**Product**

A frame kit for a 7-inch FPV quadcopter. Pilots add their own motors, propellers, electronics, cameras and battery.

**Who needs it**

Long-range and freestyle pilots who build and repair their own craft. We sell through specialist dealers, who want few different spares on the shelf.

**Goals**

- 1,500 kits a year.
- Middle price: cost matters, but less than mass and easy repair.
- One spare arm fits any corner and is changed with hex keys, leaving the boards in place.

**Targets**

- Kit with two battery straps: 360 g at most.
- Bare frame fits a 350 × 350 × 70 mm bag compartment.
- Full thrust: 20 N at each motor.
- No propeller within a level view 120° wide from the flight camera.
- Flight camera tilt: level to 40° up, set by hand and locked.
- Room for a flight stack 14 mm tall.

**Must fit**

- Propellers: 177.8 mm across.
- Motors: M3 holes on 16 or 19 mm circles; screws may enter 3.5 mm at most. Three 18 AWG leads each, protected along the arm.
- Boards: 20, 25.5 and 30.5 mm square patterns.
- Flight camera: 19 to 20 mm wide, M2 side screws.
- Action camera: up to 160 g, on the standard three-prong M5 hinge. Its base uses four M3 screws on a 28 mm square.
- Battery: up to 900 g, 20 mm straps, XT60 plug (15.7 × 8.2 mm) held on the frame.
- Satellite receiver: 18 × 18 × 5 mm, adjustable tilt.

**Environment**

Outdoor flying, grass and grit, constant motor vibration up to about 22,000 rpm.

**Maker**

A small workshop that cuts sheet and moulds small parts. Its machines can't take carbon- or glass-fibre laminates, and its printers run rigid plastics only.

**Design reasoning**

**Where the motors go**

The propellers and the flight camera settle the plan. I put the motors 184 mm apart fore and aft, so 177.8 mm propellers pass with 6.2 mm between them. Across the craft they stand 254 mm apart. The camera's tilt axis is 49 mm ahead of the front motors. From there each propeller disc starts about 70° off the nose, so the clear view is about 140°. A square layout on the same 313 mm motor diagonal puts the motors at 111 mm each way. With the camera in the same place the view shrinks to about 109° and misses the 120° asked. The wide stance costs bag room: the frame is 311 mm over the feet.

**Arms that can be cut here and replaced anywhere**

Each motor lifts 20 N about 113 mm from its root. One 15 × 8 mm bar would carry that, but a knock fore and aft bends it. At 100 N the stress is 100 × 113 / 300 = 38 MPa. I split the same width into two struts, 8.5 and 6.5 mm wide, which meet at the motor at 34°. The knock then becomes push and pull along the struts, at about 3 MPa. Lift still bends both. The wider strut takes 8.5/15 of it, 11.3 N, and at its root hole 11.3 × 113 / 72.5 gives about 18 MPa.

Fibre laminates are ruled out by the workshop, so the choice is phenolic laminate or aluminium. The strut bars hold 54 cm³. In aluminium at 8 mm they would add 54 × (2.7 − 1.4) = 70 g and take a 328 g kit to 398 g. At 4 mm, aluminium weighs and bends about the same as the phenolic. But a hard landing leaves it bent with the motor out of line, and a joint within its thickness would have 2 mm halves. I take 8 mm phenolic and accept that an overloaded arm breaks and is replaced.

At the motor the struts join in a half lap, 4 mm on 4 mm, cut beside the wider strut's bar so that the bar stays whole. A 2 mm dowel and one motor screw hold the lap. The motor face mustn't have a step, so both lap floors are held to ±0.025 mm from the faces that lie flush. The arm has plain holes and works either way up. Two arms lie face up and two face down, so dealers stock one arm.

**A body made of layers**

The arm roots lie between a 2.5 mm deck above and 2 mm braces below, one brace at the centre and one at each end. A single M3 × 18 countersunk screw goes up through brace, root and deck into a standoff, with 5.2 mm of thread in it. Two such screws free an arm, and the deck with its boards stays put.

The standoffs are 21.5 mm tall. The stack screws reach 19.5 mm above the deck and leave 16 mm between their nuts, with 2 mm under the top plate. Bent slots round the four stack screws leave them on springy tabs of the deck. Slots in the centre brace let a key reach their heads. Three bays take the board patterns, the rear one with a tray for the radio receiver.

The battery rides on top, on 2 mm of rubber. Underneath, the braces are less than 5 mm off the ground, so a battery there would need tall legs and take every landing. Strap slots run along both sides of the pad. The XT60 plug sits between a socket above the top plate and a keeper below it: a lip takes the pull of unplugging and a ledge the push of plugging in.

**Feet and motor screws**

A soft foot wraps each motor pad. If the motor screws bore on soft plastic they would slacken, so each passes through an aluminium sleeve 5 mm long in a 4.5 mm sole. Sleeve and pad take 13 mm of an M3 × 16 screw and leave 3 mm in the motor, where 3.5 mm is allowed. The screw itself may be 0.35 mm too long, so a pad or sleeve only 0.15 mm too thin uses up the rest. A limit on the sheet's thickness isn't in the model yet and must be set. A flat tube on each wider strut has 7.4 × 2.8 mm inside for the three leads. At 50 mm long, starting 25 mm from the root screw, it would leave some 20 mm of lead bare beside the motor, under the propeller. So I make it 78 mm long. It starts 13 mm from the root screw, which gives the leads 7 mm to rise over the deck's edge. It ends 22 mm from the motor's axis, 4.5 mm clear of a motor 35 mm across.

**Cameras and the tail**

The flight camera hangs between two 4.5 mm cheeks in 7075 aluminium. Each holds a thin plate and a silicone insert. The camera's screws run in arc slots whose ends stop the tilt at 5° down and 45° up, and tightening them locks it. Nylon washers 0.5 mm thick go on the inside for a 19 mm camera.

The action camera's mount is one soft moulding with the three prongs, also on metal sleeves. Its front screws enter the cheeks and its rear ones the front standoffs. At the tail, two soft brackets slip over the rear standoffs and carry a cradle for the satellite receiver, held by friction.

**Making 1,500 a year**

Struts, plates and braces are routed from sheet, so they are flat outlines with no inside corner sharper than a cutter. The cheeks are milled from plate in one set-up, then tapped at the edges in a jig. Standoffs and the cage tie are turned from bar. Most soft parts are TPU. The printers can't run it, and 6,000 feet a year justify a mould, so they carry 0.6° of draft. The camera inserts are pressed from silicone, the battery pad is die-cut from rubber sheet and the wire tubes are sawn from PVC profile. The plug socket and keeper have a lip and a ledge that would complicate a mould. They are rigid, so I print them in nylon powder. Screws, nuts, dowels, sleeves, washers and brass inserts are bought.

**Assembly and service**

Each arm is joined on its dowel first, and the sleeves are pressed into the feet. Stack screws and tray go on the deck while both its faces are free. The root screws stand on their heads in a nest; braces, arms and deck drop over them and the standoffs turn on. Feet, tubes, camera cage and tail holder follow, then the top plate and the action camera mount. Low-strength thread lock on the standoffs' upper screws lets the top plate come off without slackening an arm.

**Check against the brief**

- Mass: not shown yet. The estimate is 328 g with straps, but only 32 g is spare and the straps aren't modelled; to be weighed.
- Bag: met, about 284 × 311 × 59 mm.
- Thrust: met in the struts, about 18 MPa at the worst root hole against some 135 MPa for paper-based phenolic laminate. The 2 mm braces share the root's bending moment; their stress, and fatigue, must be worked out before release. The arm gives about 10 N/mm, so the motor rises 2 mm.
- Camera view: met, about 140°.
- Camera tilt: met, −5° to 45°. The lock's grip under vibration is to be tested.
- Stack: met, 16 mm.
- Propellers, motor holes, board patterns, flight camera, action camera hinge and base, XT60: met by size. The motor screws' depth stays open until the sheet has its limit.
- Motor leads: met. Three of 2.3 mm, 6.9 mm side by side, fit the tube, which covers 78 mm of the 113 mm between root screw and motor axis. Its inner end lies 100 mm from that axis, outside the propeller's 89 mm radius. At the outer end 4.5 mm of lead shows beside a 35 mm motor.
- Battery and action camera: the seats and screws fit. Holding 900 g and 160 g in hard flying is to be tested.
- Satellite receiver: met for size, with 6.2 mm under the lips and a sprung tongue for thinner units. Whether friction holds its tilt under vibration is to be tested.
- Arm change: one spare fits all corners and two root screws free it, besides moving the motor and its leads. These run through a closed tube, which must be peeled off its tape and moved too. The round standoffs may turn with the root screws and need flats, which aren't drawn. To be tried with boards fitted.
- Environment: not shown. Wet grass can swell the laminate at its cut edges, so soaked arms must be measured, and a loaded frame run in grit and up to 22,000 rpm.
- Cost and volume: not costed, and the machine hours for 12,000 struts a year are still to be added up.

The main weakness is the laminate. I estimate that an arm breaks at about 150 N, which a hard landing exceeds. With some 70 g moving at its end it rings near √(10,000/0.07)/2π = 60 Hz. That is 3,600 rpm, which the motors pass through. The springy tabs under the stack are untested against this.

There are smaller trade-offs. For a stack on the 20 mm square, the stack screws must move to the inner holes before the centre brace is fitted, since their 5.7 mm heads don't pass its 5 mm slots. The M3 threads in the cheeks' edges have 0.75 mm of metal on each side. Under a motor with a cross-shaped base the screw heads stand below the soft sole and touch the ground first; a round base pushes the foot down level with them. The tail cradle, hung straight down, reaches the ground, so it must be raised before take-off.

design.py (build123d, millimetres) builds the pieces and their assembly, and ends with product, the parts list, where each made piece names the folder of its shop programs. Its other words: bodies: what moves as one, the first standing still; joins: how the copies of a body hold; joints: a tree, each at 0 in the pose drawn; holds_by: the pair that keeps a setting, or hand, or load; lifted: off the floor for this move; stops: copies that meet at the end of a range; order: each copy with the way it comes from, and how far; show: about six seconds of the product at work; part_of: the larger machine; carries: the load of its use; yearly: how many are made in a year; spec: the ratings, loads, sizes and flows of such a product; tolerances: datums, sizes and fits that matter, by piece. Part 1 of 2:

FILE: design.py
"""7-inch truss-arm FPV quadcopter frame kit. The nose points to -x, the craft's left side to -y."""
from functools import cache
from math import atan2, cos, degrees, hypot, radians, sin, tan

from build123d import *


# Screws: across the head, head height, key, socket depth
BUTTON = {2: (3.5, 1.3, 1.3, 0.8), 2.5: (4.7, 1.4, 1.5, 0.9), 3: (5.7, 1.65, 2, 1.04)}
NUT = {3: (5.5, 1.5)}  # across flats, height
PITCH = {2: 0.4, 2.5: 0.45, 3: 0.5}
sunk_head_d, sunk_head_h, sunk_rim = 6, 1.7, 0.2  # DIN 7991 M3
sink_d = 5.8  # takes under two thirds of a 2 mm plate
sunk_proud = sunk_rim + (sunk_head_d - sink_d) / 2
m2_clear, m25_clear, m3_clear, m2_pilot = 2.2, 2.7, 3.2, 1.6
lead_in = 0.4

# Layers, from the floor up
sole_t, brace_t, arm_t, deck_t, standoff_h, top_t, pad_t = 4.5, 2, 8, 2.5, 21.5, 2, 2
foot_bush_l = 5  # the motor screws' sleeves, between their heads and the pad
arm_z = BUTTON[3][1] + foot_bush_l
sole_z = arm_z - sole_t
brace_z = arm_z - brace_t
deck_z = arm_z + arm_t
floor_z = deck_z + deck_t
top_z = floor_z + standoff_h
roof_z = top_z + top_t
draft_angle = 0.6  # the TPU pieces are moulded, as the shop's printer takes no TPU
shut_angle = 3  # where a mould's halves shut on each other: the foot's open end and the windows under the cradle's lips

# Truss
motor_x, motor_y = 92, 127
root_x, root_y = 28.5, 33.5  # the diagonals' root screws
rail_y = 14  # end standoffs, cage screws and camera mount screws
diagonal_w, cross_w, root_r = 8.5, 6.5, 5
root_tail, root_tail_w = 15, 7  # the diagonal's end between deck and brace
cross_root_y = 6.3
diagonal_l = hypot(motor_x - root_x, motor_y - root_y)
cross_l = motor_y - rail_y
spread = degrees(atan2(motor_x - root_x, motor_y - root_y))  # between the two struts of an arm

# Motor pad: M3 on the motors' standard circles of 16 and 19
motor_circles, shaft_relief_d = (16, 19), 7
lobe_l, lobe_r, lobe_taper, lobe_angle = 27.2, 2.9, 12, 45
lobe_slot_at, lobe_slot_l, lobe_slot_w = 17, 6.5, 3
bolt_r = motor_circles[1] / 2
ear_r = bolt_r * sin(radians(lobe_angle + spread / 2)) - diagonal_w / 2
crotch_r = 1.5
crotch = Vector(-(diagonal_w / 2 + cross_w / 2 / cos(radians(spread))) / tan(radians(spread)), -diagonal_w / 2)

# The struts interlock in a half lap beside the diagonal's bar, which stays whole. A blind dowel and one motor screw join both halves
lap_l, lap_t, lap_play = 18, arm_t / 2, 0.15
lap_band = 0.025  # on the diagonal's recess and the cross strut's tongue, which lie flush under the motor whatever the sheets measure
lap_reach, lap_r = 3.7, 3.2  # the lap's inner corner lies so far beside the motor axis
dowel_at, dowel_d, dowel_l, dowel_deep, dowel_tight, dowel_slip = 14, 2, 5, 2.6, 1.95, 2.05

# Foot. It is drawn pushed home. A motor with a round base pushes its rim down flush with the pad: the foot slides on its
# sleeves until its counterbores meet the screw heads, and the sole then stands level with them
foot_wall, rim_h, foot_back, foot_grip, foot_edge_r = 1.5, 2, 13.5, 0.05, 0.8
foot_h = sole_t + arm_t + rim_h
foot_bush_d, bush_grip, head_room = 5, 0.2, 0.2  # each motor screw is tightened on a metal sleeve, so no TPU carries its 0.5 N m
bush_proud = foot_bush_l - sole_t
motor_screw_l = 16  # 3 into the motor's base, which takes 3.5 at most

# Wire tube, for three leads of 18 AWG. It stops short of the deck's edge, so that the leads can rise over it, and of the turning motor
tube_from, tube_l, tube_w, tube_h, tube_bevel, tube_wall = 13, 78, 9, 4.4, 1.7, 0.8

# Deck and braces. Outlines and windows are corners (x, y, radius) of the half at +y.
window_r = 0.8
nose_x, tail_x = -142.3, motor_x + root_r
deck_outline = [(-138, 0, 22), (nose_x, 10.5, 3), (nose_x, 17.7, 2), (-68, 19.3, 130), (-29, 39.3, root_r), (0, 25.5, 40),
                (29, 39.3, root_r), (64, 19, 100), (tail_x, 19, root_r)]
deck_windows = [[(69, 4.2), (85.5, 4.2), (85.5, 12), (77, 12)], [(66.5, 14.2), (58.3, 8), (44.5, 21.3)], [(31.8, 4.2), (47, 4.2), (33.8, 18)]]
nose_slot = [(-132.5, 4.2), (-98.5, 4.2), (-98.5, 9.4), (-132.5, 9.4)]
bay_x = 58
stack_pitch, video_pitch, mini_pitch = 30.5, 25.5, 20  # the standard board patterns
board_holes = {stack_pitch: 3.1, video_pitch: 2.1, mini_pitch: 2.1}  # front and rear bay, for video transmitters
stack_holes = {**board_holes, mini_pitch: board_holes[stack_pitch]}  # middle bay: flight stacks take M3 on the 20 pattern too
isolator_r, isolator_leg, isolator_w = 5, 6.5, 1.6
cheek_screws_x = (-137, -127)
brace_r = 5.3  # round each root screw
brace_outline = [(-24.8, 0, 115), (-36.8, 43.8, brace_r), (0, 24.8, 45), (36.8, 43.8, brace_r), (24.8, 0, 115)]
key_slot_w = 5
stack_screw_l, stack_h = 22, 16  # between the nuts: speed controller and flight controller on their grommets

# Top plate and battery pad
mount_pitch = 28  # the action camera base's standard pattern
mount_x = -motor_x - mount_pitch / 2
top_outline = [(-119.5, 0, 25), (-126, 19.3, 4.5), (-106, 16.5, 60), (-92, 18.6, 20), (-71, 17, 35), (-51, 29.7, 6), (-42, 30.3, 12), (-32, 37.7, 6),
               (-15, 41.8, 7), (5, 31, 30), (29.5, 39.3, 4.5), (38, 31, 14), (50, 29.5, 6), (67, 16.5, 38), (96.8, 19, 4.8)]
lattice = [[(-68.5, 6), (-68.5, 11.8), (-60, 14)], [(-60, 4.2), (-44, 4.2), (-50.5, 13)], [(-46, 17.4), (-29.5, 17.4), (-38, 5.7)],
           [(-29, 4.2), (-8.5, 4.2), (-19, 18)], [(-8, 17.4), (9.5, 17.4), (0.5, 5.3)], [(9.5, 4.2), (20.5, 4.2), (39.5, 17.4), (19.3, 17.4)]]
tail_window = [(27.5, 0), (39, 8.7), (39, -8.7)]
lead_slot_x, lead_slot_l, lead_slot_w = 49.5, 18, 8
tie_slots_x, tie_slot_pitch, tie_slot_l, tie_slot_w = 65, 3.4, 17, 1.6
strap_pitch, strap_y, strap_slot_l, strap_slot_w = 38, 24, 24, 3.2  # for 20 mm straps
aerial_hole, aerial_hole_d = (-15.5, 34), 6.5
mount_window_x, mount_window = -108, (13, 18)  # under the camera mount
plug_x, plug_screw_y = 80.5, 10.3
plug_w, plug_l, plug_h, plug_bevel, plug_play = 8.2, 15.7, 16, 2.5, 0.2  # XT60 battery plug
pad_outline = [(-73.5, 14.5, 3), (-62, 21, 15), (62, 21, 20), (73.5, 13.5, 2.5), (69.5, 8.7, 3), (58.5, 8.7, 2)]
pad_margin = 0.5

# Camera cage. The cheek's corners are measured from the tilt axis, forward -x and up +y.
camera_x, camera_up, camera_w = -141, 16, 20  # for a camera 20 wide
camera_z = floor_z + camera_up
camera_tilt, tilt_swing = 20, 25  # from 5 down to 45 up
cheek_t = 4.5
cheek_in = rail_y - cheek_t / 2
cheek_top = standoff_h - camera_up
rim_centre, rim_r, toe_x, step_r = (4, -1.7), 17.6, -2.6, 1.3
cheek_tail = [(6.8, 15.9, 3), (15.2, 8, 2.5), (15.2, cheek_top, step_r), (25.5, cheek_top, 0.5), (25.5, -2.5, 3), (17, -camera_up, 0)]
cheek_window = [(0, 3.5, 0), (21.5, 1.5, 1.5), (23, -2, 1.5), (16.3, -12.5, 1.5), (0, -12.5, 0)]
cheek_eye = ((12, 7), (13.3, 5.2), 2)
sight_r, sight_w, sight_corner = 8.3, 11.4, 3
crescent_w, crescent_from, crescent_arc = 2, 244, 46
tie_at, tie_d, tie_thread = (5.5, 13.3), 3.6, 5
ring_r, ring_t, ring_play, ring_screw_r = 11.2, 1.5, 0.1, 8.8  # the insert plate
ring_flat, ring_corner = 10.2, 3  # clocks the plate in its seat
hub_d, hub_h, hub_grip = 12, 0.5, 0.2  # the insert turns on its hub, which is squeezed in the plate
insert_r, insert_t = 9, cheek_in - camera_w / 2
camera_screw_pitch, spare_hole_x, insert_hole_d = 5.7, 3.7, 1.7
slot_swing = tilt_swing - degrees((m2_clear - 2) / camera_screw_pitch)  # less the screw's play
shim_d, shim_t = 5, 0.5  # under the camera screws' heads; for a camera 19 wide they go on the inside
# M3 threads in the cheek's rails (x, y, the way in, depth)
cheek_taps = [*[(x - camera_x, -camera_up, 1, 4.9) for x in cheek_screws_x], (mount_x - mount_pitch / 2 - camera_x, cheek_top, -1, 6.5)]

# Standoffs
standoff_d, standoff_waist, standoff_end, standoff_cone = 5.5, 4.6, 1, 1.5
standoff_thread = 8  # M3 at both ends
tail_standoff_d, standoff_chamfer = 5, 0.2

# Action camera mount: the standard three prongs; the buckle and M5 bolt that complete the hinge come with the camera
mount_t, mount_seat, mount_corner, mount_waist, mount_land, mount_bevel = 4.5, 2.8, 4.2, 2.7, 3, 1.2
mount_bush_d, mount_bush_l = 4.5, 2.5  # the screws squeeze the seats by 10%, then clamp the top plate through metal sleeves
prong_t, prong_gap, prong_r, prong_x, prong_z, prong_tail, prong_edge_r = 3, 3.2, 7, -5.5, 11.7, 15, 0.5
boss_d, nut_boss, head_boss, m5_clear = 12, 2.8, 1.3, 5.3
m5_nut, nut_grip, nut_deep = 8, 0.3, 3.6  # the pocket grips an ISO 4032 M5 nut while the bolt is out

# Plug socket and keeper, printed in nylon. The plug goes in from below and is shut in between them.
socket_h, socket_wall, socket_corner, socket_boss_r, socket_edge_r = 9.3, 1.5, 0.5, 2, 0.5
catch_w, catch_t = 0.5, 0.8  # the lip over the plug's shroud takes the pull of unplugging
ledge_t, ledge_w, lead_gap = 1.5, 1.1, 5  # the keeper's ledge takes the push of plugging in
keeper_h = ledge_t + plug_h + plug_play - (socket_h - catch_t) - top_t

# Receiver tray in the rear bay
tray_outline = [(-14.5, 0), (-15.8, 18.2, 2.6), (0, 8, 12), (15.8, 18.2, 2.6), (14.5, 0)]
tray_t, tray_h, tray_w, tray_l, tray_wall, tray_bar = 1.5, 5.5, 17, 24, 1.5, 3.5  # its bars and inside
tray_boss_r, tray_boss_h = 2.2, 5
nub_d, tray_gap = 3, 1.8  # the middle bar bows up and presses its nub on any receiver from 2 to 4 thick

# Tail holder. The cradle's corners are measured from its pivot.
sleeve_af, sleeve_h, sleeve_grip = 8, 10, 0.3
aerial_socket, aerial_socket_d = (6.3, -2.3), 3  # cores out the shoulder and takes an aerial tube
pivot_back, cradle_w, ear_t, ear_end, shoulder_gap, shoulder_w = 15.3, 23, 4, 4.8, 5.3, 4.5
pivot_x, pivot_z = motor_x + pivot_back, floor_z + sleeve_h / 2
cradle_side = [(-3.8, -3), (-2, -4.7), (15.7, -4.7), (22, 2.5), (20.7, 7.7), (17.2, 8), (13.7, 4.2), (7.7, 4.2), (3.2, 9), (-1.3, 9), (-4, 2.5)]
receiver_x, receiver_w, receiver_h, receiver_floor = 10, 18.4, 6.2, 2.5  # for an 18 x 18 satellite receiver, up to 6 thick
cradle_floor_t, knuckle_t, knuckle_l, skirt_t, skirt_flare, cradle_bevel = 1.6, 4, 5.5, 3, 14, 1
lip_w, lip_l, lip_reach, lip_t, lip_land = 8, 2.4, 0.9, 1.3, 0.4  # the floor is open under each lip
lip_z = receiver_floor + receiver_h
tongue_l, tongue_w, tongue_slit, cradle_gap = 7, 5, 1.2, 4.2  # a tongue of the floor presses thinner receivers up against the lips
lead_window_x, lead_window = 6, (5, 9)  # passes the receiver's plug and lead
brass_d, brass_l, brass_bore, brass_deep = 3.5, 4, 3.2, 5  # heat-set inserts for the pivot screws
cradle_range = (-35, 105)  # from tail up to tail down, with the soft shoulders just pressed at either end

BASE = (Align.CENTER, Align.CENTER, Align.MIN)
SIDES = (-1, 1)
CORNERS = [(i, j) for i in SIDES for j in SIDES]
diagonal_roots = [(i * root_x, j * root_y) for i, j in CORNERS]
cross_roots = [(i * motor_x, j * rail_y) for i, j in CORNERS]


def polar(r, angle):
    return Vector(r * cos(radians(angle)), r * sin(radians(angle)))


def rounded(corners, r=0):
    """A face inside corners (x, y) or (x, y, radius)."""
    with BuildSketch(mode=Mode.PRIVATE) as shape:
        with BuildLine():
            Polyline(*[c[:2] for c in corners], close=True)
        make_face()
        for x, y, *own in corners:
            if radius := own[0] if own else r:
                fillet(shape.vertices().sort_by_distance((x, y, 0))[0], radius)
    face = shape.face()
    return face if face.normal_at().Z > 0 else -face


def flipped(corners, i=1, j=-1):
    return [(i * x, j * y, *r) for x, y, *r in corners]


def both_halves(half):
    return half + flipped([c for c in half if c[1]])[::-1]


def blend(sketch, places, r):
    """Rounds the corners of the sketch in hand that lie nearest to these places."""
    for place in places:
        fillet(sketch.vertices().sort_by_distance(Vector(place))[0], r)


def drafted(profile, z0, z1, angle=draft_angle):
    """A moulded wall or core: the profile at z0, drawn to z1. It narrows by the angle on the way, or widens if that is negative."""
    way = 1 if z1 > z0 else -1
    with BuildPart(mode=Mode.PRIVATE) as body:
        extrude(Pos(0, 0, z0) * profile, amount=abs(z1 - z0), dir=(0, 0, way))
        draft(body.faces().filter_by(lambda f: abs(f.normal_at().Z) < 0.5), Plane((0, 0, z0), z_dir=(0, 0, way)), angle)
    return body.part


def pad_profile(grow=0):
    """The motor pad with its fork toward +x, and the ears round the inner motor screws."""
    apex = lobe_l + (lobe_r + grow) / sin(radians(lobe_taper))
    half = apex * tan(radians(lobe_taper))
    lobe = rounded([(0, -half), (apex, 0, lobe_r + grow), (0, half)])
    with BuildSketch(mode=Mode.PRIVATE) as pad:
        for side in SIDES:
            add(lobe, rotation=side * lobe_angle)
        with Locations(*[polar(bolt_r, side * (180 - lobe_angle)) for side in SIDES]):
            Circle(ear_r + grow)
        blend(pad, [(half, 0), *[(-2, side * (half + 1)) for side in SIDES]], 2.5 - grow)
    return pad.sketch


def knuckle_profile():
    """The motor pad with a stub of each strut, the diagonal along -x."""
    with BuildSketch(mode=Mode.PRIVATE) as knuckle:
        add(pad_profile(), rotation=spread / 2)
        Circle(motor_circles[0] / 2 - 1)
        for width, angle in ((diagonal_w, 0), (cross_w, spread)):
            Rectangle(lap_l, width, rotation=angle, align=(Align.MAX, Align.CENTER))
        blend(knuckle, [crotch, (-bolt_r - ear_r, diagonal_w / 2), polar(bolt_r + ear_r, 180 + spread) + polar(cross_w / 2, 270 + spread)], crotch_r)
    return knuckle.sketch


def lap_profile(play=0):
    """The cross strut's side of the seam, which runs from the crotch along the diagonal's flank and round the ear."""
    ear = polar(bolt_r, 180 + lobe_angle + spread / 2)
    x0, x1, y0 = -lap_l - ear_r, ear.X + ear_r - play, ear.Y - 2 * ear_r
    return rounded([(x0, crotch.Y - crotch_r - play), (x0, y0), (x1, y0), (x1, -lap_reach - play, lap_r - play)], crotch_r)


def motor_slots(angles, width=m3_clear):
    with BuildSketch(mode=Mode.PRIVATE) as slots:
        for angle in angles:
            with Locations(polar(sum(motor_circles) / 4, angle)):
                SlotCenterToCenter(bolt_r - motor_circles[0] / 2, width, rotation=angle)
    return slots.sketch


motor_screws = [lobe_angle + 90 * k for k in range(4)]
dowel_place = polar(dowel_at, 180 + spread)


@cache
def make_diagonal_strut():
    """Carries the motor pad, with the lap on top. The motor axis is z, and the fibres run along x."""
    tail = rounded(both_halves([(-diagonal_l, diagonal_w / 2), (-diagonal_l - root_tail, root_tail_w / 2, 2.5)]))
    with BuildPart() as strut:
        with BuildSketch() as outline:
            add([knuckle_profile(), tail])
            Rectangle(diagonal_l, diagonal_w, align=(Align.MAX, Align.CENTER))
            with Locations((-diagonal_l, 0)):
                Circle(root_r)
            blend(outline, [(-diagonal_l + i * root_r / 2, j * diagonal_w / 2) for i, j in CORNERS], 3)
        extrude(amount=arm_t)
        with BuildSketch(Plane.XY.offset(lap_t)):
            add(lap_profile())
        extrude(amount=arm_t, mode=Mode.SUBTRACT)
        with BuildSketch():
            Circle(shaft_relief_d / 2)
            add(motor_slots(motor_screws), rotation=spread / 2)
            for angle in (spread / 2 + side * lobe_angle for side in SIDES):
                with Locations(polar(lobe_slot_at, angle)):
                    SlotOverall(lobe_slot_l, lobe_slot_w, rotation=angle)
        extrude(amount=arm_t, mode=Mode.SUBTRACT)
        with Locations((dowel_place.X, dowel_place.Y, lap_t)):
            CounterSinkHole(dowel_tight / 2, dowel_d / 2 + lead_in, dowel_deep, 90)
        with Locations((-diagonal_l, 0, arm_t)):
            Hole(m3_clear / 2)
    return strut.part


@cache
def make_cross_strut():
    """Lies with its lap on top, and is turned over onto the diagonal. The motor axis is z, and the fibres run along x."""
    root_l = rail_y - cross_root_y + root_r
    with BuildPart() as strut:
        with BuildSketch() as outline:
            add(knuckle_profile(), rotation=-spread)
            add(lap_profile(lap_play), rotation=-spread, mode=Mode.INTERSECT)
            mirror(about=Plane.XZ, mode=Mode.REPLACE)
            with Locations((-lap_l, 0)):
                Rectangle(cross_l - lap_l, cross_w, align=(Align.MAX, Align.CENTER))
            with Locations((root_r - cross_l - root_l / 2, 0)):
                RectangleRounded(root_l, 2 * root_r, 3.5)
            blend(outline, [(root_r - cross_l, side * cross_w / 2) for side in SIDES], 2)
        extrude(amount=arm_t, dir=(0, 0, 1))
        with Locations((0, 0, lap_t)):
            Box(2 * (lap_l + lap_play), 2 * lap_l, arm_t, align=BASE, mode=Mode.SUBTRACT)
        extrude(motor_slots([180 - lobe_angle + spread / 2]), amount=arm_t, mode=Mode.SUBTRACT)
        with Locations((-dowel_at, 0, lap_t)):
            CounterSinkHole(dowel_slip / 2, dowel_d / 2 + lead_in, dowel_deep, 90)
        with Locations((-cross_l, 0, arm_t)):
            Hole(m3_clear / 2)
    return strut.part


def isolator_slot():
    """Frees the corner of the deck round a stack screw, so that the stack rides on four springy tabs."""
    with BuildSketch(mode=Mode.PRIVATE) as slot:
        with BuildLine() as path:
            Line((isolator_r, -isolator_leg), (isolator_r, 0))
            CenterArc((0, 0), isolator_r, 0, 90)
            Line((0, isolator_r), (-isolator_leg, isolator_r))
        SlotArc(path.wire(), isolator_w)
    return slot.sketch


@cache
def make_deck():
    windows = [rounded(flipped(w, i, j), window_r) for w in deck_windows for i, j in CORNERS]
    windows += [rounded(flipped(nose_slot, 1, j), window_r) for j in SIDES]
    with BuildPart() as deck:
        extrude(rounded(both_halves(deck_outline)), amount=deck_t)
        with BuildSketch():
            add(windows)
            with PolarLocations(hypot(stack_pitch, stack_pitch) / 2, 4, start_angle=45):
                add(isolator_slot(), rotation=-45)
        extrude(amount=deck_t, mode=Mode.SUBTRACT)
        with Locations((0, 0, deck_t)):
            with Locations(*diagonal_roots, *cross_roots, *[(x, j * rail_y) for x in cheek_screws_x for j in SIDES]):
                Hole(m3_clear / 2)
            for pitch, d in board_holes.items():
                with GridLocations(2 * bay_x, 0, 2, 1), GridLocations(pitch, pitch, 2, 2):
                    Hole(d / 2)
            for pitch, d in stack_holes.items():
                with GridLocations(pitch, pitch, 2, 2):
                    Hole(d / 2)
    return deck.part


@cache
def make_centre_brace():
    """Countersunk on top; it is fitted with that face down. A key reaches the stack screws through its slots."""
    with BuildPart() as brace:
        extrude(rounded(both_halves(brace_outline)), amount=brace_t)
        with BuildSketch():
            with PolarLocations(hypot(1, 1) * (stack_pitch + mini_pitch) / 4, 4, start_angle=45):
                SlotCenterToCenter(hypot(1, 1) * (stack_pitch - mini_pitch) / 2, key_slot_w)
        extrude(amount=brace_t, mode=Mode.SUBTRACT)
        with Locations(*[(x, y, brace_t) for x, y in diagonal_roots]):
            CounterSinkHole(m3_clear / 2, sink_d / 2, counter_sink_angle=90)
    return brace.part


@cache
def make_end_brace():
    with BuildPart() as brace:
        with BuildSketch():
            SlotCenterToCenter(2 * rail_y, 2 * brace_r, rotation=90)
        extrude(amount=brace_t)
        with Locations(*[(0, j * rail_y, brace_t) for j in SIDES]):
            CounterSinkHole(m3_clear / 2, sink_d / 2, counter_sink_angle=90)
    return brace.part


def lattice_windows(margin=0):
    """The windows that top plate and pad share."""
    shapes = [rounded(flipped(w, 1, j), window_r) for w in lattice for j in SIDES] + [rounded(tail_window, window_r)]
    with BuildSketch(mode=Mode.PRIVATE) as windows:
        add(shapes)
        with Locations((lead_slot_x, 0)):
            SlotOverall(lead_slot_l, lead_slot_w, rotation=90)
        if margin:
            offset(amount=margin)
    return windows.sketch


@cache
def make_top_plate():
    with BuildPart() as plate:
        extrude(rounded(both_halves(top_outline)), amount=top_t)
        with BuildSketch():
            add(lattice_windows())
            with GridLocations(strap_pitch, 2 * strap_y, 3, 2):
                SlotOverall(strap_slot_l, strap_slot_w)
            with Locations((tie_slots_x, 0)), GridLocations(tie_slot_pitch, 0, 3, 1):
                SlotOverall(tie_slot_l, tie_slot_w, rotation=90)
            with GridLocations(2 * plug_x, 0, 2, 1):
                RectangleRounded(plug_w + 3 * plug_play, plug_l + 3 * plug_play, window_r)
            with Locations((mount_window_x, 0)):
                RectangleRounded(*mount_window, 2)
            with Locations(aerial_hole, *flipped([aerial_hole])):
                Circle(aerial_hole_d / 2)
        extrude(amount=top_t, mode=Mode.SUBTRACT)
        with Locations((0, 0, top_t)):
            with Locations(*diagonal_roots, *cross_roots[2:]):
                CounterSinkHole(m3_clear / 2, sink_d / 2, counter_sink_angle=90)
            with Locations((mount_x, 0)), GridLocations(mount_pitch, mount_pitch, 2, 2):
                Hole(m3_clear / 2)
            with GridLocations(2 * plug_x, 2 * plug_screw_y, 2, 2):
                Hole(m2_clear / 2)
    return plate.part


@cache
def make_battery_pad():
    with BuildPart() as pad:
        extrude(rounded(both_halves(pad_outline)), amount=pad_t)
        extrude(lattice_windows(pad_margin), amount=pad_t, mode=Mode.SUBTRACT)
    return pad.part


def throat(grow=0):
    """Where the two struts leave the foot."""
    half = (diagonal_w / 2 + grow) / cos(radians(spread / 2))
    return rounded(both_halves([(0, half), (-2 * foot_back, half + 2 * foot_back * tan(radians(spread / 2)))]))


def foot_end():
    """The foot's open end, which leans toward the fork from the rim down."""
    return Plane((-foot_back, 0, foot_h), z_dir=(cos(radians(shut_angle)), 0, sin(radians(shut_angle))))


def foot_pocket():
    with BuildSketch(mode=Mode.PRIVATE) as pocket:
        add([pad_profile(-foot_grip), throat()])
    mouth = foot_h - 2 * lead_in
    return drafted(pocket.sketch, mouth, sole_t) + drafted(pocket.sketch, mouth, foot_h, -30)


@cache
def make_foot():
    """A guard that wraps the fork, with a sole under the pad. The fork points to +x."""
    with BuildSketch() as outside:
        add([pad_profile(foot_wall), throat(foot_wall)])
    with BuildPart() as foot:
        add(drafted(outside.sketch, foot_h, 0))
        split(bisect_by=foot_end())
        fillet(foot.edges().group_by(Axis.Z)[0], foot_edge_r)
        add(foot_pocket(), mode=Mode.SUBTRACT)
        extrude(motor_slots(motor_screws, foot_bush_d - bush_grip), amount=sole_t, mode=Mode.SUBTRACT)
        extrude(motor_slots(motor_screws, BUTTON[3][0] + head_room), amount=rim_h - bush_proud, mode=Mode.SUBTRACT)
    return foot.part


def tube_section(inset=0):
    w, bevel = tube_w / 2 - inset, tube_bevel - inset * (2 - hypot(1, 1))
    return [(-w, inset), (w, inset), (w, tube_h - inset - bevel), (w - bevel, tube_h - inset), (bevel - w, tube_h - inset), (-w, tube_h - inset - bevel)]


@cache
def make_wire_tube():
    with BuildPart() as tube:
        with BuildSketch(Plane.YZ):
            Polygon(*tube_section(), align=None)
            Polygon(*tube_section(tube_wall), align=None, mode=Mode.SUBTRACT)
        extrude(amount=tube_l)
    return tube.part


ring_screws = [polar(ring_screw_r, 90 * side - camera_tilt) for side in SIDES]


def ring_profile(grow=0):
    """The insert plate's outline, with its flat toward -x."""
    with BuildSketch(mode=Mode.PRIVATE) as ring:
        Circle(ring_r + grow)
        split(bisect_by=Plane.YZ.offset(-ring_flat - grow))
        fillet(ring.vertices().group_by(Axis.X)[0], ring_corner + grow)
    return ring.sketch


@cache
def make_right_cheek():
    """Lies on its outer face, with the tilt axis as z and the insert plate's seat on top."""
    cx, cy = rim_centre
    toe = (toe_x, cy - (rim_r ** 2 - (toe_x - cx) ** 2) ** 0.5)
    with BuildPart() as cheek:
        with BuildSketch() as outline:
            with BuildLine():
                ThreePointArc(toe, (cx - rim_r, cy), (cx, cy + rim_r))
                Polyline((cx, cy + rim_r), *[c[:2] for c in cheek_tail], (toe_x, -camera_up), toe)
            make_face()
            for x, y, r in [*cheek_tail[:-1], (toe_x, -camera_up, step_r)]:
                blend(outline, [(x, y)], r)
        extrude(amount=cheek_t)
        with BuildSketch(Plane.XY.offset(cheek_t)):
            add(ring_profile(ring_play), rotation=-camera_tilt)
        extrude(amount=-ring_t, mode=Mode.SUBTRACT)
        chamfer(cheek.faces().sort_by(Axis.Z)[-1].inner_wires()[0].edges(), lead_in)
        with BuildSketch() as window:
            add(rounded(cheek_window))
            with BuildLine():
                crescent = CenterArc((0, 0), ring_r + crescent_w / 2, crescent_from, crescent_arc)
            SlotArc(crescent, crescent_w)
            Circle(ring_r, mode=Mode.SUBTRACT)
            blend(window, [(ring_r, cheek_window[0][1])], window_r)
            with Locations((Vector(cheek_eye[0]) + Vector(cheek_eye[1])) / 2):
                way = Vector(cheek_eye[1]) - Vector(cheek_eye[0])
                SlotCenterToCenter(way.length, cheek_eye[2], rotation=degrees(atan2(way.Y, way.X)))
        extrude(amount=cheek_t, mode=Mode.SUBTRACT)
        with BuildSketch() as sight:
            Circle(sight_r)
            Rectangle(3 * sight_r, sight_w, rotation=-camera_tilt, mode=Mode.INTERSECT)
            fillet(sight.vertices().filter_by(lambda v: abs(Vector(v).dot(polar(1, 90 - camera_tilt))) > sight_w / 2 - 0.01), sight_corner)
        extrude(amount=cheek_t, mode=Mode.SUBTRACT)
        with Locations((0, 0, cheek_t)):
            with Locations(*ring_screws):
                Hole(2 / 2)  # M2
            with Locations(tie_at):
                Hole(m2_clear / 2)
        for x, y, way, depth in cheek_taps:
            with Locations(Plane((x, y, cheek_t / 2), z_dir=(0, -way, 0))):
                Cylinder(3 / 2, depth, align=(Align.CENTER, Align.CENTER, Align.MAX), mode=Mode.SUBTRACT)  # M3
    return cheek.part


@cache
def make_left_cheek():
    with BuildPart() as cheek:
        add(mirror(make_right_cheek(), Plane.XY, mode=Mode.PRIVATE))
    return cheek.part


@cache
def make_insert_plate():
    """Screwed tight into the cheek's seat. The camera screws run in its two slots, whose ends stop the tilt; tightening them locks it."""
    with BuildPart() as plate:
        extrude(ring_profile(), amount=ring_t)
        with Locations((0, 0, ring_t)):
            Hole(hub_d / 2, hub_h)
            with Locations((0, ring_screw_r), (0, -ring_screw_r), (spare_hole_x, 0)):
                Hole(m2_clear / 2)
        with BuildSketch():
            for side in SIDES:
                with BuildLine(mode=Mode.PRIVATE):
                    path = CenterArc((0, 0), camera_screw_pitch / 2, 90 * side - slot_swing, 2 * slot_swing)
                SlotArc(path, m2_clear)
        extrude(amount=ring_t, mode=Mode.SUBTRACT)
    return plate.part


@cache
def make_camera_insert():
    """The camera's soft seat and brake, clamped between camera and plate. Its notches clear the plate's screws."""
    with BuildPart() as insert:
        with BuildSketch():
            Circle(insert_r)
            for side in SIDES:
                with BuildLine(mode=Mode.PRIVATE):
                    path = CenterArc((0, 0), ring_screw_r, 90 * side - tilt_swing, 2 * tilt_swing)
                SlotArc(path, BUTTON[2][0] + 0.6, mode=Mode.SUBTRACT)
        extrude(amount=-insert_t)
        Cylinder((hub_d + hub_grip) / 2, hub_h, align=BASE)
        chamfer(insert.edges().group_by(Axis.Z)[-1], hub_grip)
        with Locations(*[(x, y, hub_h) for x, y in ((0, camera_screw_pitch / 2), (0, -camera_screw_pitch / 2), (spare_hole_x, 0))]):
            Hole(insert_hole_d / 2)
    return insert.part


def spacer(outside, length, d, thread):
    """A turned spacer on z = 0, tapped at both ends; outside is its lower half as (radius, z)."""
    half = [((d - PITCH[d]) / 2, thread), (d / 2, thread), (d / 2, 0), *outside]
    with BuildPart() as part:
        with BuildSketch(Plane.XZ):
            Polygon(*half, *[(r, length - z) for r, z in half[::-1]], align=None)
        revolve(axis=Axis.Z)
    return part.part


def chamfered(d):
    return [(d / 2 - standoff_chamfer, 0), (d / 2, standoff_chamfer)]


standoff_side = [*chamfered(standoff_d), (standoff_d / 2, standoff_end), (standoff_waist / 2, standoff_end + standoff_cone)]


@cache
def make_standoff():
    return spacer(standoff_side, standoff_h, 3, standoff_thread)


@cache
def make_tail_standoff():
    return spacer(chamfered(tail_standoff_d), standoff_h, 3, standoff_thread)


@cache
def make_cage_tie():
    return spacer(chamfered(tie_d), 2 * cheek_in, 2, tie_thread)


prongs_w = 3 * prong_t + 2 * prong_gap


def nut_seat():
    return Plane((prong_x, -prongs_w / 2 - nut_boss, prong_z), x_dir=(0, 0, 1), z_dir=(0, -1, 0))


def nut_pocket():
    with BuildSketch(mode=Mode.PRIVATE) as hexagon:
        RegularPolygon((m5_nut - nut_grip) / 2, 6, major_radius=False)
    return drafted(hexagon.sketch, -lead_in, -nut_deep) + drafted(hexagon.sketch, -lead_in, 0, -45)


@cache
def make_camera_mount():
    edge = mount_pitch / 2 + mount_corner
    far, near = edge + 1, edge - mount_waist - 0.6
    base = rounded([(-far, -far, mount_corner), (0, -near, 45), (far, -far, mount_corner), (near, 0, 45),
                    (far, far, mount_corner), (0, near, 45), (-far, far, mount_corner), (-near + 1.5, 0, 30)])
    gap = drafted(Rectangle(4 * edge, prong_gap - 0.1), prong_z - prong_r - 0.7, prong_z + prong_r + 1, -draft_angle)
    land = drafted(Circle(mount_land * hypot(1, 1) + BUTTON[3][0] / 2 + 0.4), mount_seat, mount_t + 1, -20)
    with BuildPart() as mount:
        add(drafted(base, 0, mount_t))
        chamfer(mount.edges().group_by(Axis.Z)[-1], mount_bevel)
        with BuildSketch(Plane.XZ) as prong:
            with BuildLine():
                front = Line((prong_x - prong_r - 0.2, mount_t), (prong_x - prong_r, prong_z))
                crown = CenterArc((prong_x, prong_z), prong_r, 180, -138)
                Polyline(crown @ 1, (prong_x + prong_tail, mount_t), front @ 0)
            make_face()
        extrude(amount=prongs_w / 2, both=True)
        for side, rise in ((-1, nut_boss), (1, head_boss)):
            with BuildSketch(Plane((prong_x, side * prongs_w / 2, prong_z), x_dir=(1, 0, 0), z_dir=(0, side, 0))):
                Circle(boss_d / 2)
            extrude(amount=rise, taper=4)
        with GridLocations(0, prong_t + prong_gap, 1, 2):
            add(gap, mode=Mode.SUBTRACT)
        fillet([e for e in mount.edges() if e.bounding_box().size.Y < 0.5 and abs(e.center().Y) < prongs_w / 2 + 0.01
                and e.center().Z > mount_t + 1 and (e.center() - Vector(prong_x, e.center().Y, prong_z)).length > prong_r - 0.1], prong_edge_r)
        with Locations(nut_seat()):
            Hole(m5_clear / 2)
            add(nut_pocket(), mode=Mode.SUBTRACT)
        with GridLocations(mount_pitch + 2 * mount_land, mount_pitch + 2 * mount_land, 2, 2):
            add(land, mode=Mode.SUBTRACT)
        with Locations((0, 0, mount_seat)), GridLocations(mount_pitch, mount_pitch, 2, 2):
            Hole((mount_bush_d - bush_grip) / 2)
    return mount.part


def plug_profile(grow, corner=socket_corner):
    """The XT60's outline, grown all round. Two bevels key it."""
    w, l, bevel = plug_w / 2 + grow, plug_l / 2 + grow, plug_bevel + grow * (2 - hypot(1, 1))
    return rounded([(-w, -l), (w, -l), (w, l - bevel), (w - bevel, l), (bevel - w, l), (-w, l - bevel)], corner)


def plug_shell(height):
    """The wall round the plug, with a screw boss at each end."""
    with BuildPart(mode=Mode.PRIVATE) as shell:
        extrude(plug_profile(plug_play + socket_wall, 2 * socket_corner), amount=height)
        fillet(shell.edges().group_by(Axis.Z)[-1], socket_edge_r)
        with GridLocations(0, 2 * plug_screw_y, 1, 2):
            Cylinder(socket_boss_r, height, align=BASE)
    return shell.part


@cache
def make_plug_socket():
    with BuildPart() as socket:
        add(plug_shell(socket_h))
        extrude(plug_profile(plug_play), amount=socket_h - catch_t, mode=Mode.SUBTRACT)
        chamfer(socket.faces().sort_by(Axis.Z)[0].inner_wires()[0].edges(), lead_in)
        extrude(plug_profile(-catch_w), amount=socket_h, mode=Mode.SUBTRACT)
        with Locations((0, 0, socket_h)), GridLocations(0, 2 * plug_screw_y, 1, 2):
            Hole(m2_clear / 2)
    return socket.part


@cache
def make_plug_keeper():
    """Hangs under the top plate, with its ledge on top as drawn. A gap in its side lets it slip over the soldered leads."""
    with BuildPart() as keeper:
        add(plug_shell(keeper_h))
        extrude(plug_profile(plug_play), amount=keeper_h - ledge_t, mode=Mode.SUBTRACT)
        chamfer(keeper.faces().sort_by(Axis.Z)[0].inner_wires()[0].edges(), lead_in)
        with BuildSketch():
            SlotOverall(plug_l - 2 * ledge_w, plug_w - 2 * ledge_w, rotation=90)  # for the solder cups
            Rectangle(plug_w, lead_gap, align=(Align.MIN, Align.CENTER))
        extrude(amount=keeper_h, mode=Mode.SUBTRACT)
        with Locations((0, 0, keeper_h)), GridLocations(0, 2 * plug_screw_y, 1, 2):
            Hole(m2_pilot / 2)
    return keeper.part


def tray_tunnel():
    with BuildSketch(mode=Mode.PRIVATE) as tunnel:
        Rectangle(tray_l - 2 * tray_wall, tray_w - 2 * tray_wall)
    return drafted(tunnel.sketch, 0, tray_h - tray_t)


@cache
def make_receiver_tray():
    """Four walls and three bars hold a radio receiver down on the deck, and its leads leave between the bars. It is screwed to the rear bay's 25.5 pattern."""
    bay = (tray_l - 3 * tray_bar) / 2
    walls = drafted(Rectangle(tray_l, tray_w), 0, tray_h)
    boss = drafted(Circle(tray_boss_r), 0, tray_boss_h)
    nub = drafted(Circle(nub_d / 2), tray_h - tray_t, tray_gap, 10)
    with BuildPart() as tray:
        extrude(rounded(both_halves(tray_outline)), amount=tray_t)
        add(walls)
        with GridLocations(video_pitch, video_pitch, 2, 2):
            add(boss)
        add(tray_tunnel(), mode=Mode.SUBTRACT)
        add(nub)
        with Locations((0, 0, tray_h - tray_t)), GridLocations(bay + tray_bar, 0, 2, 1):
            Box(bay, tray_w - 2 * tray_wall - 0.6, tray_t, align=BASE, mode=Mode.SUBTRACT)
        with Locations((0, 0, tray_boss_h)), GridLocations(video_pitch, video_pitch, 2, 2):
            Hole(m2_pilot / 2)
    return tray.part


@cache
def make_tail_bracket():
    """A sleeve for a tail standoff, with an ear toward +x and a shoulder that stops the cradle. Turned over, it serves the other side."""
    a, c = sleeve_af / 2, sleeve_af / 2 * tan(radians(22.5))
    inner, end = cradle_w / 2 - rail_y, pivot_back + ear_end
    stop = pivot_back - shoulder_gap
    plan = rounded([(-a, -c), (-c, -a), (c, -a), (c + shoulder_w - inner - a, inner - shoulder_w), (stop, inner - shoulder_w), (stop, inner),
                    (end, inner), (end, inner + ear_t), (stop + 0.5, inner + ear_t), (stop - 1, a - 0.5), (c + 1, a - 0.5), (c, a), (-c, a), (-a, c)])
    with BuildPart() as bracket:
        add(drafted(plan, 0, sleeve_h / 2))
        with BuildSketch(Plane.XZ):
            Polygon((end, 1), (end, sleeve_h / 2), (end - 3, sleeve_h / 2), align=None)
        extrude(amount=sleeve_af, both=True, mode=Mode.SUBTRACT)
        with Locations((0, 0, sleeve_h / 2)):
            CounterSinkHole((tail_standoff_d - sleeve_grip) / 2, tail_standoff_d / 2 + lead_in, counter_sink_angle=90)
        mirror(about=Plane.XY)
        with Locations(aerial_socket):
            Hole(aerial_socket_d / 2)
        with Locations(Plane((pivot_back, 0, 0), z_dir=(0, 1, 0))):
            Cylinder(m25_clear / 2, sleeve_af, mode=Mode.SUBTRACT)
    return bracket.part


def lip_windows():
    """The steel that forms the underside of each lip comes up through the cradle's floor."""
    with BuildSketch(mode=Mode.PRIVATE) as windows:
        with Locations((receiver_x, 0)), GridLocations(receiver_w - lip_reach, 0, 2, 1):
            Rectangle(lip_reach + 0.4, lip_w + 0.4)
    with BuildSketch(mode=Mode.PRIVATE) as between:
        with Locations((receiver_x, 0)):
            Rectangle(windows.sketch.bounding_box().size.X, receiver_w)
    walls = drafted(between.sketch, lip_z, 0, -draft_angle)
    return [drafted(window, lip_z, 0, -shut_angle) & walls for window in windows.faces()]


@cache
def make_tail_cradle():
    """Holds the satellite receiver under two lips. It pivots about y."""
    under = receiver_floor - cradle_floor_t
    pocket = drafted(Rectangle(receiver_w, receiver_w), receiver_floor, 2 * lip_z, -draft_angle)
    channel = drafted(Rectangle(2 * receiver_w, cradle_w - 2 * knuckle_t), under, -lip_z, -draft_angle)
    flare = drafted(Rectangle(2 * receiver_w, cradle_w - 2 * skirt_t), under, -lip_z, -skirt_flare)
    nub = drafted(Circle(nub_d / 2), receiver_floor, lip_z - cradle_gap, 10)
    tongue_x = lead_window_x + lead_window[0] / 2
    with BuildPart() as cradle:
        with BuildSketch(Plane.XZ):
            Polygon(*cradle_side, align=None)
        extrude(amount=cradle_w / 2, both=True)
        chamfer([e for e in cradle.edges() if abs(e.center().Y) > knuckle_t and e.bounding_box().min.Z > receiver_floor + cradle_bevel], cradle_bevel)
        with Locations((receiver_x, 0)):
            add([pocket, channel], mode=Mode.SUBTRACT)
        with Locations((knuckle_l + receiver_w, 0)):
            add(flare, mode=Mode.SUBTRACT)
        with BuildSketch(Plane.XZ.shift_origin((receiver_x, 0, lip_z))):
            nose = receiver_w / 2 - lip_reach
            Polygon((nose, 0), (receiver_w / 2, 0), (receiver_w / 2, -lip_t), (nose + lip_l, -lip_t), (nose + lip_l, lip_t), (nose + lip_reach, lip_t), (nose, lip_land), align=None)
            mirror(about=Plane.YZ)
        extrude(amount=lip_w / 2, both=True)
        add(lip_windows(), mode=Mode.SUBTRACT)
        with BuildSketch():
            with Locations((lead_window_x, 0)):
                RectangleRounded(*lead_window, 1)
            with Locations((tongue_x + (tongue_l - tongue_slit) / 2, 0)), GridLocations(0, tongue_w + tongue_slit, 1, 2):
                SlotOverall(tongue_l + tongue_slit, tongue_slit)
        extrude(amount=receiver_floor, mode=Mode.SUBTRACT)
        with Locations((tongue_x + tongue_w / 2, 0)):
            add(nub)
        for side in SIDES:
            with Locations(Plane((0, side * cradle_w / 2, 0), z_dir=(0, side, 0))):
                Hole(brass_bore / 2, brass_deep)
    return cradle.part


@cache
def make_button_screw(d, length):
    """ISO 7380; the head bears on z = 0."""
    across, high, key, deep = BUTTON[d]
    with BuildPart() as screw:
        with BuildSketch(Plane.XZ):
            with BuildLine():
                Polyline((0.2 * across, high), (0, high), (0, -length), (0.38 * d, -length), (d / 2, 0.12 * d - length), (d / 2, 0), (across / 2, 0), (across / 2, 0.15 * high))
                RadiusArc((across / 2, 0.15 * high), (0.2 * across, high), -0.6 * across)
            make_face()
        revolve(axis=Axis.Z)
        with BuildSketch(Plane.XY.offset(high)):
            RegularPolygon(key / 2, 6, major_radius=False)
        extrude(amount=-deep, mode=Mode.SUBTRACT)
    return screw.part


@cache
def make_sunk_screw(length):
    """DIN 7991 M3; the top of the head is z = 0."""
    with BuildPart() as screw:
        with BuildSketch(Plane.XZ):
            Polygon((0, 0), (0, -length), (1.2, -length), (1.5, 0.3 - length), (1.5, -sunk_head_h),
                    (sunk_head_d / 2, -sunk_rim), (sunk_head_d / 2, 0), align=None)
        revolve(axis=Axis.Z)
        with BuildSketch():
            RegularPolygon(1, 6, major_radius=False)
        extrude(amount=-1.2, mode=Mode.SUBTRACT)
    return screw.part


@cache
def make_nut(d):
    with BuildPart() as nut:
        with BuildSketch():
            RegularPolygon(NUT[d][0] / 2, 6, major_radius=False)
            Circle(d / 2, mode=Mode.SUBTRACT)
        extrude(amount=NUT[d][1])
    return nut.part


@cache
def make_brass_insert():
    with BuildPart() as insert:
        with BuildSketch():
            Circle(brass_d / 2)
            Circle(2.5 / 2, mode=Mode.SUBTRACT)
        extrude(amount=-brass_l)
    return insert.part


@cache
def make_ring(outside, bore, length):
    """A plain sleeve or washer on z = 0."""
    with BuildPart() as ring:
        Cylinder(outside / 2, length, align=BASE)
        if length > 1:
            chamfer(ring.edges().filter_by(GeomType.CIRCLE), 0.1)
        Hole(bore / 2)
    return ring.part


@cache
def make_dowel():
    with BuildPart() as dowel:
        Cylinder(dowel_d / 2, dowel_l, align=BASE)
        chamfer(dowel.edges().filter_by(GeomType.CIRCLE), 0.2)
    return dowel.part


UNDER = Rot(180, 0, 0)


def heading(i, j, turn=0):
    """From the root of a diagonal toward its motor, turned by a share of the spread toward the cross strut's line."""
    return j * (90 - i * spread * (1 - turn))


def strut_place(i, j, turn):
    """Two arms lie face up and two face down, so that all four share their struts."""
    over = (i != j) != turn
    return Pos(i * motor_x, j * motor_y, arm_z + arm_t * over) * Rot(0, 0, heading(i, j, turn)) * Rot(180 * over, 0, 0)


def foot_place(i, j):
    return Pos(i * motor_x, j * motor_y, sole_z) * Rot(0, 0, heading(i, j, 0.5))


def motor_screw_places():
    return [foot_place(i, j) * Pos(0, 0, -bush_proud) * Pos(polar(bolt_r, angle)) for i, j in CORNERS for angle in motor_screws]


def camera_screw_places():
    return [tilted(j, cheek_in) * outward(j, 0, ring_t, i * camera_screw_pitch / 2) for j, i in CORNERS]


def outward(j, x, y, z):
    """On side j at the distance y, with its own z pointing away from the middle."""
    return Pos(x, j * y, z) * Rot(-90 * j, 0, 0)


def tilted(j, y):
    return Pos(camera_x, j * y, camera_z) * Rot(0, camera_tilt, 0)


def square(x, pitch, z):
    return [Pos(x + i * pitch / 2, j * pitch / 2, z) for i, j in CORNERS]

if __name__ == "__main__":
    assembly = Compound(children=[
        Pos(0, 0, deck_z) * make_deck(),  # Deck-1
        *[strut_place(i, j, 0) * make_diagonal_strut() for i, j in CORNERS],  # Diagonal strut
        *[strut_place(i, j, 1) * make_cross_strut() for i, j in CORNERS],  # Cross strut
        *[strut_place(i, j, 0) * Pos(dowel_place.X, dowel_place.Y, lap_t - dowel_deep) * make_dowel() for i, j in CORNERS],  # Dowel
        Pos(0, 0, arm_z) * UNDER * make_centre_brace(),  # Centre brace-1
        *[Pos(i * motor_x, 0, arm_z) * UNDER * make_end_brace() for i in SIDES],  # End brace
        *[Pos(x, y, brace_z - sunk_proud) * UNDER * make_sunk_screw(18) for x, y in diagonal_roots + cross_roots],  # Root screw
        *[Pos(x, y, floor_z) * make_standoff() for x, y in diagonal_roots + cross_roots[:2]],  # Standoff
        *[Pos(x, y, floor_z) * make_tail_standoff() for x, y in cross_roots[2:]],  # Tail standoff
        *[foot_place(i, j) * make_foot() for i, j in CORNERS],  # Foot
        *[place * make_ring(foot_bush_d, m3_clear, foot_bush_l) for place in motor_screw_places()],  # Foot sleeve
        *[place * UNDER * make_button_screw(3, motor_screw_l) for place in motor_screw_places()],  # Motor screw
        *[Pos(i * root_x, j * root_y, deck_z) * Rot(0, 0, heading(i, j)) * Pos(tube_from, 0, 0) * make_wire_tube() for i, j in CORNERS],  # Wire tube
        *[place * UNDER * make_button_screw(3, stack_screw_l) for place in square(0, stack_pitch, deck_z)],  # Stack screw
        *[place * make_nut(3) for z in (0, NUT[3][1] + stack_h) for place in square(0, stack_pitch, floor_z + z)],  # Stack nut
        *[place * UNDER * make_button_screw(2, 12) for place in square(-bay_x, video_pitch, deck_z)],  # Board screw
        Pos(bay_x, 0, floor_z) * make_receiver_tray(),  # Receiver tray-1
        *[place * UNDER * make_button_screw(2, 7) for place in square(bay_x, video_pitch, deck_z)],  # Tray screw
        Pos(camera_x, -cheek_in - cheek_t, camera_z) * Rot(90, 0, 0) * make_left_cheek(),  # Left cheek-1
        Pos(camera_x, cheek_in + cheek_t, camera_z) * Rot(90, 0, 0) * make_right_cheek(),  # Right cheek-1
        *[Pos(x, j * rail_y, deck_z) * UNDER * make_button_screw(3, 6) for j in SIDES for x in cheek_screws_x],  # Cheek screw
        outward(1, camera_x + tie_at[0], -cheek_in, camera_z + tie_at[1]) * make_cage_tie(),  # Cage tie-1
        *[outward(j, camera_x + tie_at[0], cheek_in + cheek_t, camera_z + tie_at[1]) * make_button_screw(2, 8) for j in SIDES],  # Tie screw
        *[tilted(j, cheek_in + ring_t) * Rot(90 * j, 0, 0) * make_insert_plate() for j in SIDES],  # Insert plate
        *[outward(j, camera_x + p.X, cheek_in, camera_z + p.Y) * UNDER * make_button_screw(2, 4) for j in SIDES for p in ring_screws],  # Plate screw
        *[tilted(j, cheek_in) * Rot(-90 * j, 0, 0) * make_camera_insert() for j in SIDES],  # Camera insert
        *[place * make_ring(shim_d, m2_clear, shim_t) for place in camera_screw_places()],  # Camera washer
        *[place * Pos(0, 0, shim_t) * make_button_screw(2, 6) for place in camera_screw_places()],  # Camera screw
        *[Pos(motor_x, j * rail_y, pivot_z) * Rot(90 - 90 * j, 0, 0) * make_tail_bracket() for j in SIDES],  # Tail bracket
        Pos(pivot_x, 0, pivot_z) * make_tail_cradle(),  # Tail cradle-1
        *[outward(j, pivot_x, cradle_w / 2, pivot_z) * make_brass_insert() for j in SIDES],  # Brass insert
        *[outward(j, pivot_x, cradle_w / 2 + ear_t, pivot_z) * make_button_screw(2.5, 8) for j in SIDES],  # Pivot screw
        Pos(0, 0, top_z) * make_top_plate(),  # Top plate-1
        *[Pos(x, y, roof_z + sunk_proud) * make_sunk_screw(8) for x, y in diagonal_roots + cross_roots[2:]],  # Top screw
        Pos(0, 0, roof_z) * make_battery_pad(),  # Battery pad-1
        Pos(mount_x, 0, roof_z) * make_camera_mount(),  # Camera mount-1
        *[place * make_ring(mount_bush_d, m3_clear, mount_bush_l) for place in square(mount_x, mount_pitch, roof_z)],  # Mount sleeve
        *[place * make_button_screw(3, 8) for place in square(mount_x, mount_pitch, roof_z + mount_bush_l)[:2]],  # Front mount screw
        *[place * make_button_screw(3, 10) for place in square(mount_x, mount_pitch, roof_z + mount_bush_l)[2:]],  # Rear mount screw
        Pos(plug_x, 0, roof_z) * make_plug_socket(),  # Plug socket-1
        *[Pos(plug_x, j * plug_screw_y, roof_z + socket_h) * make_button_screw(2, 16) for j in SIDES],  # Socket screw
        Pos(plug_x, 0, top_z) * Rot(0, 180, 0) * make_plug_keeper(),  # Plug keeper-1
    ])


def copies(name, count):
    return [f"{name}-{k + 1}" for k in range(count)]


def thread(d, start, end, male=False, forms=False):
    return {"male": male, "d": d, "pitch": -PITCH[d] if forms else PITCH[d], "from": start, "to": end}


def made(name, material, finish, **more):
    return {name: {"folder": name.lower().replace(" ", "_"), "material": material, "finish": finish, **more}}


def button_screw(d, length, lock=None, **more):
    return {"bought": f"ISO7380 M{d}x{length} {lock or LOCKED}", "finish": SCREW, **more}


def m2_screw(length, forms=False, **more):
    name = f"thread-forming button head socket screw M2x{length}" if forms else f"button head socket screw M2x{length} {LOCKED}"
    return {"bought": name, "material": "steel", "finish": SCREW, "threads": [thread(2, [0, 0, 0], [0, 0, -length], True, forms)], **more}


def sleeve(outside, length):
    return {"bought": f"aluminium round spacer M3 x {length}, plain, outside {outside}", "material": "aluminium", "finish": ANODISED}


def sunk_screw(length, lock):
    return {"bought": f"countersunk socket screw DIN 7991 M3x{length} {lock}", "material": "steel", "finish": SCREW,
            "threads": [thread(3, [0, 0, -sunk_head_h], [0, 0, -length], True)]}


def end_threads(d, length, deep):
    return [thread(d, [0, 0, 0], [0, 0, deep]), thread(d, [0, 0, length], [0, 0, length - deep])]


def cheek_threads(side):
    return [*[thread(2, [p.X, p.Y, side * (cheek_t - ring_t)], [p.X, p.Y, 0]) for p in ring_screws],
            *[thread(3, [x, y, side * cheek_t / 2], [x, y + way * 3.5, side * cheek_t / 2]) for x, y, way, _ in cheek_taps]]


def lap_tolerance(flush_z, dowel):
    """The lap's floor beside the dowel, measured from the face that lies flush with the other strut."""
    return {"datums": [[-cross_l / 2, 0, flush_z]], "features": [{"at": [dowel.X, dowel.Y + dowel_d, lap_t], "place": lap_band}]}


def put(names, way=None, travel=20):
    return {"put": names, **({"from": way, "travel": travel} if way else {})}


def cage_side(cheek, k, inside, outside):
    plate_screws, washers, camera_screws = (copies(name, 2 * k)[-2:] for name in ("Plate screw", "Camera washer", "Camera screw"))
    return [put([cheek]), put([f"Insert plate-{k}"], inside), put(plate_screws, inside), put([f"Camera insert-{k}"], inside),
            put(washers, outside), put(camera_screws, outside)]


def arm(k, lap_side):
    return {"group": f"arm {k}", "steps": [put([f"Diagonal strut-{k}"]), put([f"Dowel-{k}"], lap_side), put([f"Cross strut-{k}"], lap_side)]}


def shod_foot(k):
    return {"group": f"foot {k}", "steps": [put([f"Foot-{k}"]), put(copies("Foot sleeve", 4 * k)[-4:], DOWN)]}


UP, DOWN, LEFT, RIGHT = [0, 0, 1], [0, 0, -1], [0, -1, 0], [0, 1, 0]
LAMINATE = "phenolic laminate"
LOCKED = "with thread lock"  # pre-applied on every screw that goes into metal, against the motors' vibration
EASED = "with low-strength thread lock"  # on a standoff's upper screw, so that it comes out without slackening the root screw
CARBON, BLACK, SCREW = "#4a4b4d plastic", "#161617 plastic", "#808184 steel"
GUNMETAL, ANODISED = "#505154 anodised aluminium", "#333436 anodised aluminium"

product = {
    "name": "7-inch FPV quadcopter frame",
    "yearly": 1500,
    "part_of": "7-inch FPV quadcopter",
    "pieces": {
        **made("Deck", LAMINATE, CARBON),
        **made("Diagonal strut", LAMINATE, CARBON),
        **made("Cross strut", LAMINATE, CARBON),
        **made("Centre brace", LAMINATE, CARBON),
        **made("End brace", LAMINATE, CARBON),
        **made("Top plate", LAMINATE, CARBON),
        **made("Insert plate", LAMINATE, "#262628 plastic"),
        **made("Left cheek", "aluminium 7075-T6", GUNMETAL, threads=cheek_threads(-1)),
        **made("Right cheek", "aluminium 7075-T6", GUNMETAL, threads=cheek_threads(1)),
        **made("Standoff", "aluminium 6061-T6", ANODISED, threads=end_threads(3, standoff_h, standoff_thread)),
        **made("Tail standoff", "aluminium 6061-T6", ANODISED, threads=end_threads(3, standoff_h, standoff_thread)),
        **made("Cage tie", "aluminium 6061-T6", ANODISED, threads=end_threads(2, 2 * cheek_in, tie_thread)),
        **made("Foot", "TPU", BLACK),
        **made("Camera mount", "TPU", BLACK),
        **made("Plug socket", "PA12", BLACK),
        **made("Plug keeper", "PA12", BLACK),
        **made("Receiver tray", "TPU", BLACK),
        **made("Tail bracket", "TPU", BLACK),
        **made("Tail cradle", "TPU", BLACK),
        **made("Camera insert", "silicone", BLACK),
        **made("Wire tube", "PVC", "#3c3d3f plastic"),
        **made("Battery pad", "rubber CR", "#1d1d1e rubber"),
        "Root screw": sunk_screw(18, LOCKED),
        "Top screw": sunk_screw(8, EASED),
        "Dowel": {"bought": f"ISO2338 {dowel_d}x{dowel_l}", "finish": SCREW},
        "Foot sleeve": sleeve(foot_bush_d, foot_bush_l),
        "Mount sleeve": sleeve(mount_bush_d, mount_bush_l),
        "Motor screw": button_screw(3, motor_screw_l, hosted=True),  # through the foot into the buyer's motor; loose until it is fitted
        "Stack screw": button_screw(3, stack_screw_l),
        "Stack nut": {"bought": "ISO4035 M3", "finish": SCREW},  # the lower four fix the screws, the upper four draw up on the buyer's boards
        "Board screw": m2_screw(12, hosted=True),  # into the buyer's board; loose until it is fitted
        "Tray screw": m2_screw(7, forms=True),
        "Cheek screw": button_screw(3, 6),
        "Tie screw": m2_screw(8),
        "Plate screw": m2_screw(4),
        "Camera screw": m2_screw(6, hosted=True),  # into the buyer's flight camera
        "Camera washer": {"bought": f"plastic washer M2, {m2_clear} x {shim_d} x {shim_t}, nylon", "material": "PA6", "finish": BLACK},
        "Brass insert": {"bought": "INSERT M2.5x4"},
        "Pivot screw": button_screw(2.5, 8),
        "Front mount screw": button_screw(3, 8),
        "Rear mount screw": button_screw(3, 10, EASED),
        "Socket screw": m2_screw(16, forms=True),
    },
    "bodies": {
        "frame": ["Deck-1"],
        "left camera pivot": ["Camera insert-1", "Camera screw-1", "Camera screw-2", "Camera washer-1", "Camera washer-2"],
        "right camera pivot": ["Camera insert-2", "Camera screw-3", "Camera screw-4", "Camera washer-3", "Camera washer-4"],
        "cradle": ["Tail cradle-1", *copies("Brass insert", 2), *copies("Pivot screw", 2)],
    },
    "joins": [
        *[[f"Dowel-{k}", f"Diagonal strut-{k}", "press"] for k in range(1, 5)],
        *[[f"Foot sleeve-{k + 1}", f"Foot-{k // 4 + 1}", "press"] for k in range(16)],
        *[[name, "Camera mount-1", "press"] for name in copies("Mount sleeve", 4)],
        *[[f"Wire tube-{k}", f"Diagonal strut-{k}", "glue"] for k in range(1, 5)],  # double-sided tape
        *[[f"Camera screw-{k + 1}", f"Camera insert-{k // 2 + 1}", "press"] for k in range(4)],  # the silicone closes on the thread
        *[[f"Tail bracket-{k}", f"Tail standoff-{k}", "press"] for k in (1, 2)],
        *[[f"Brass insert-{k}", "Tail cradle-1", "press"] for k in (1, 2)],  # knurled, and melted in with a hot tip
        ["Battery pad-1", "Top plate-1", "glue"],  # self-adhesive
    ],
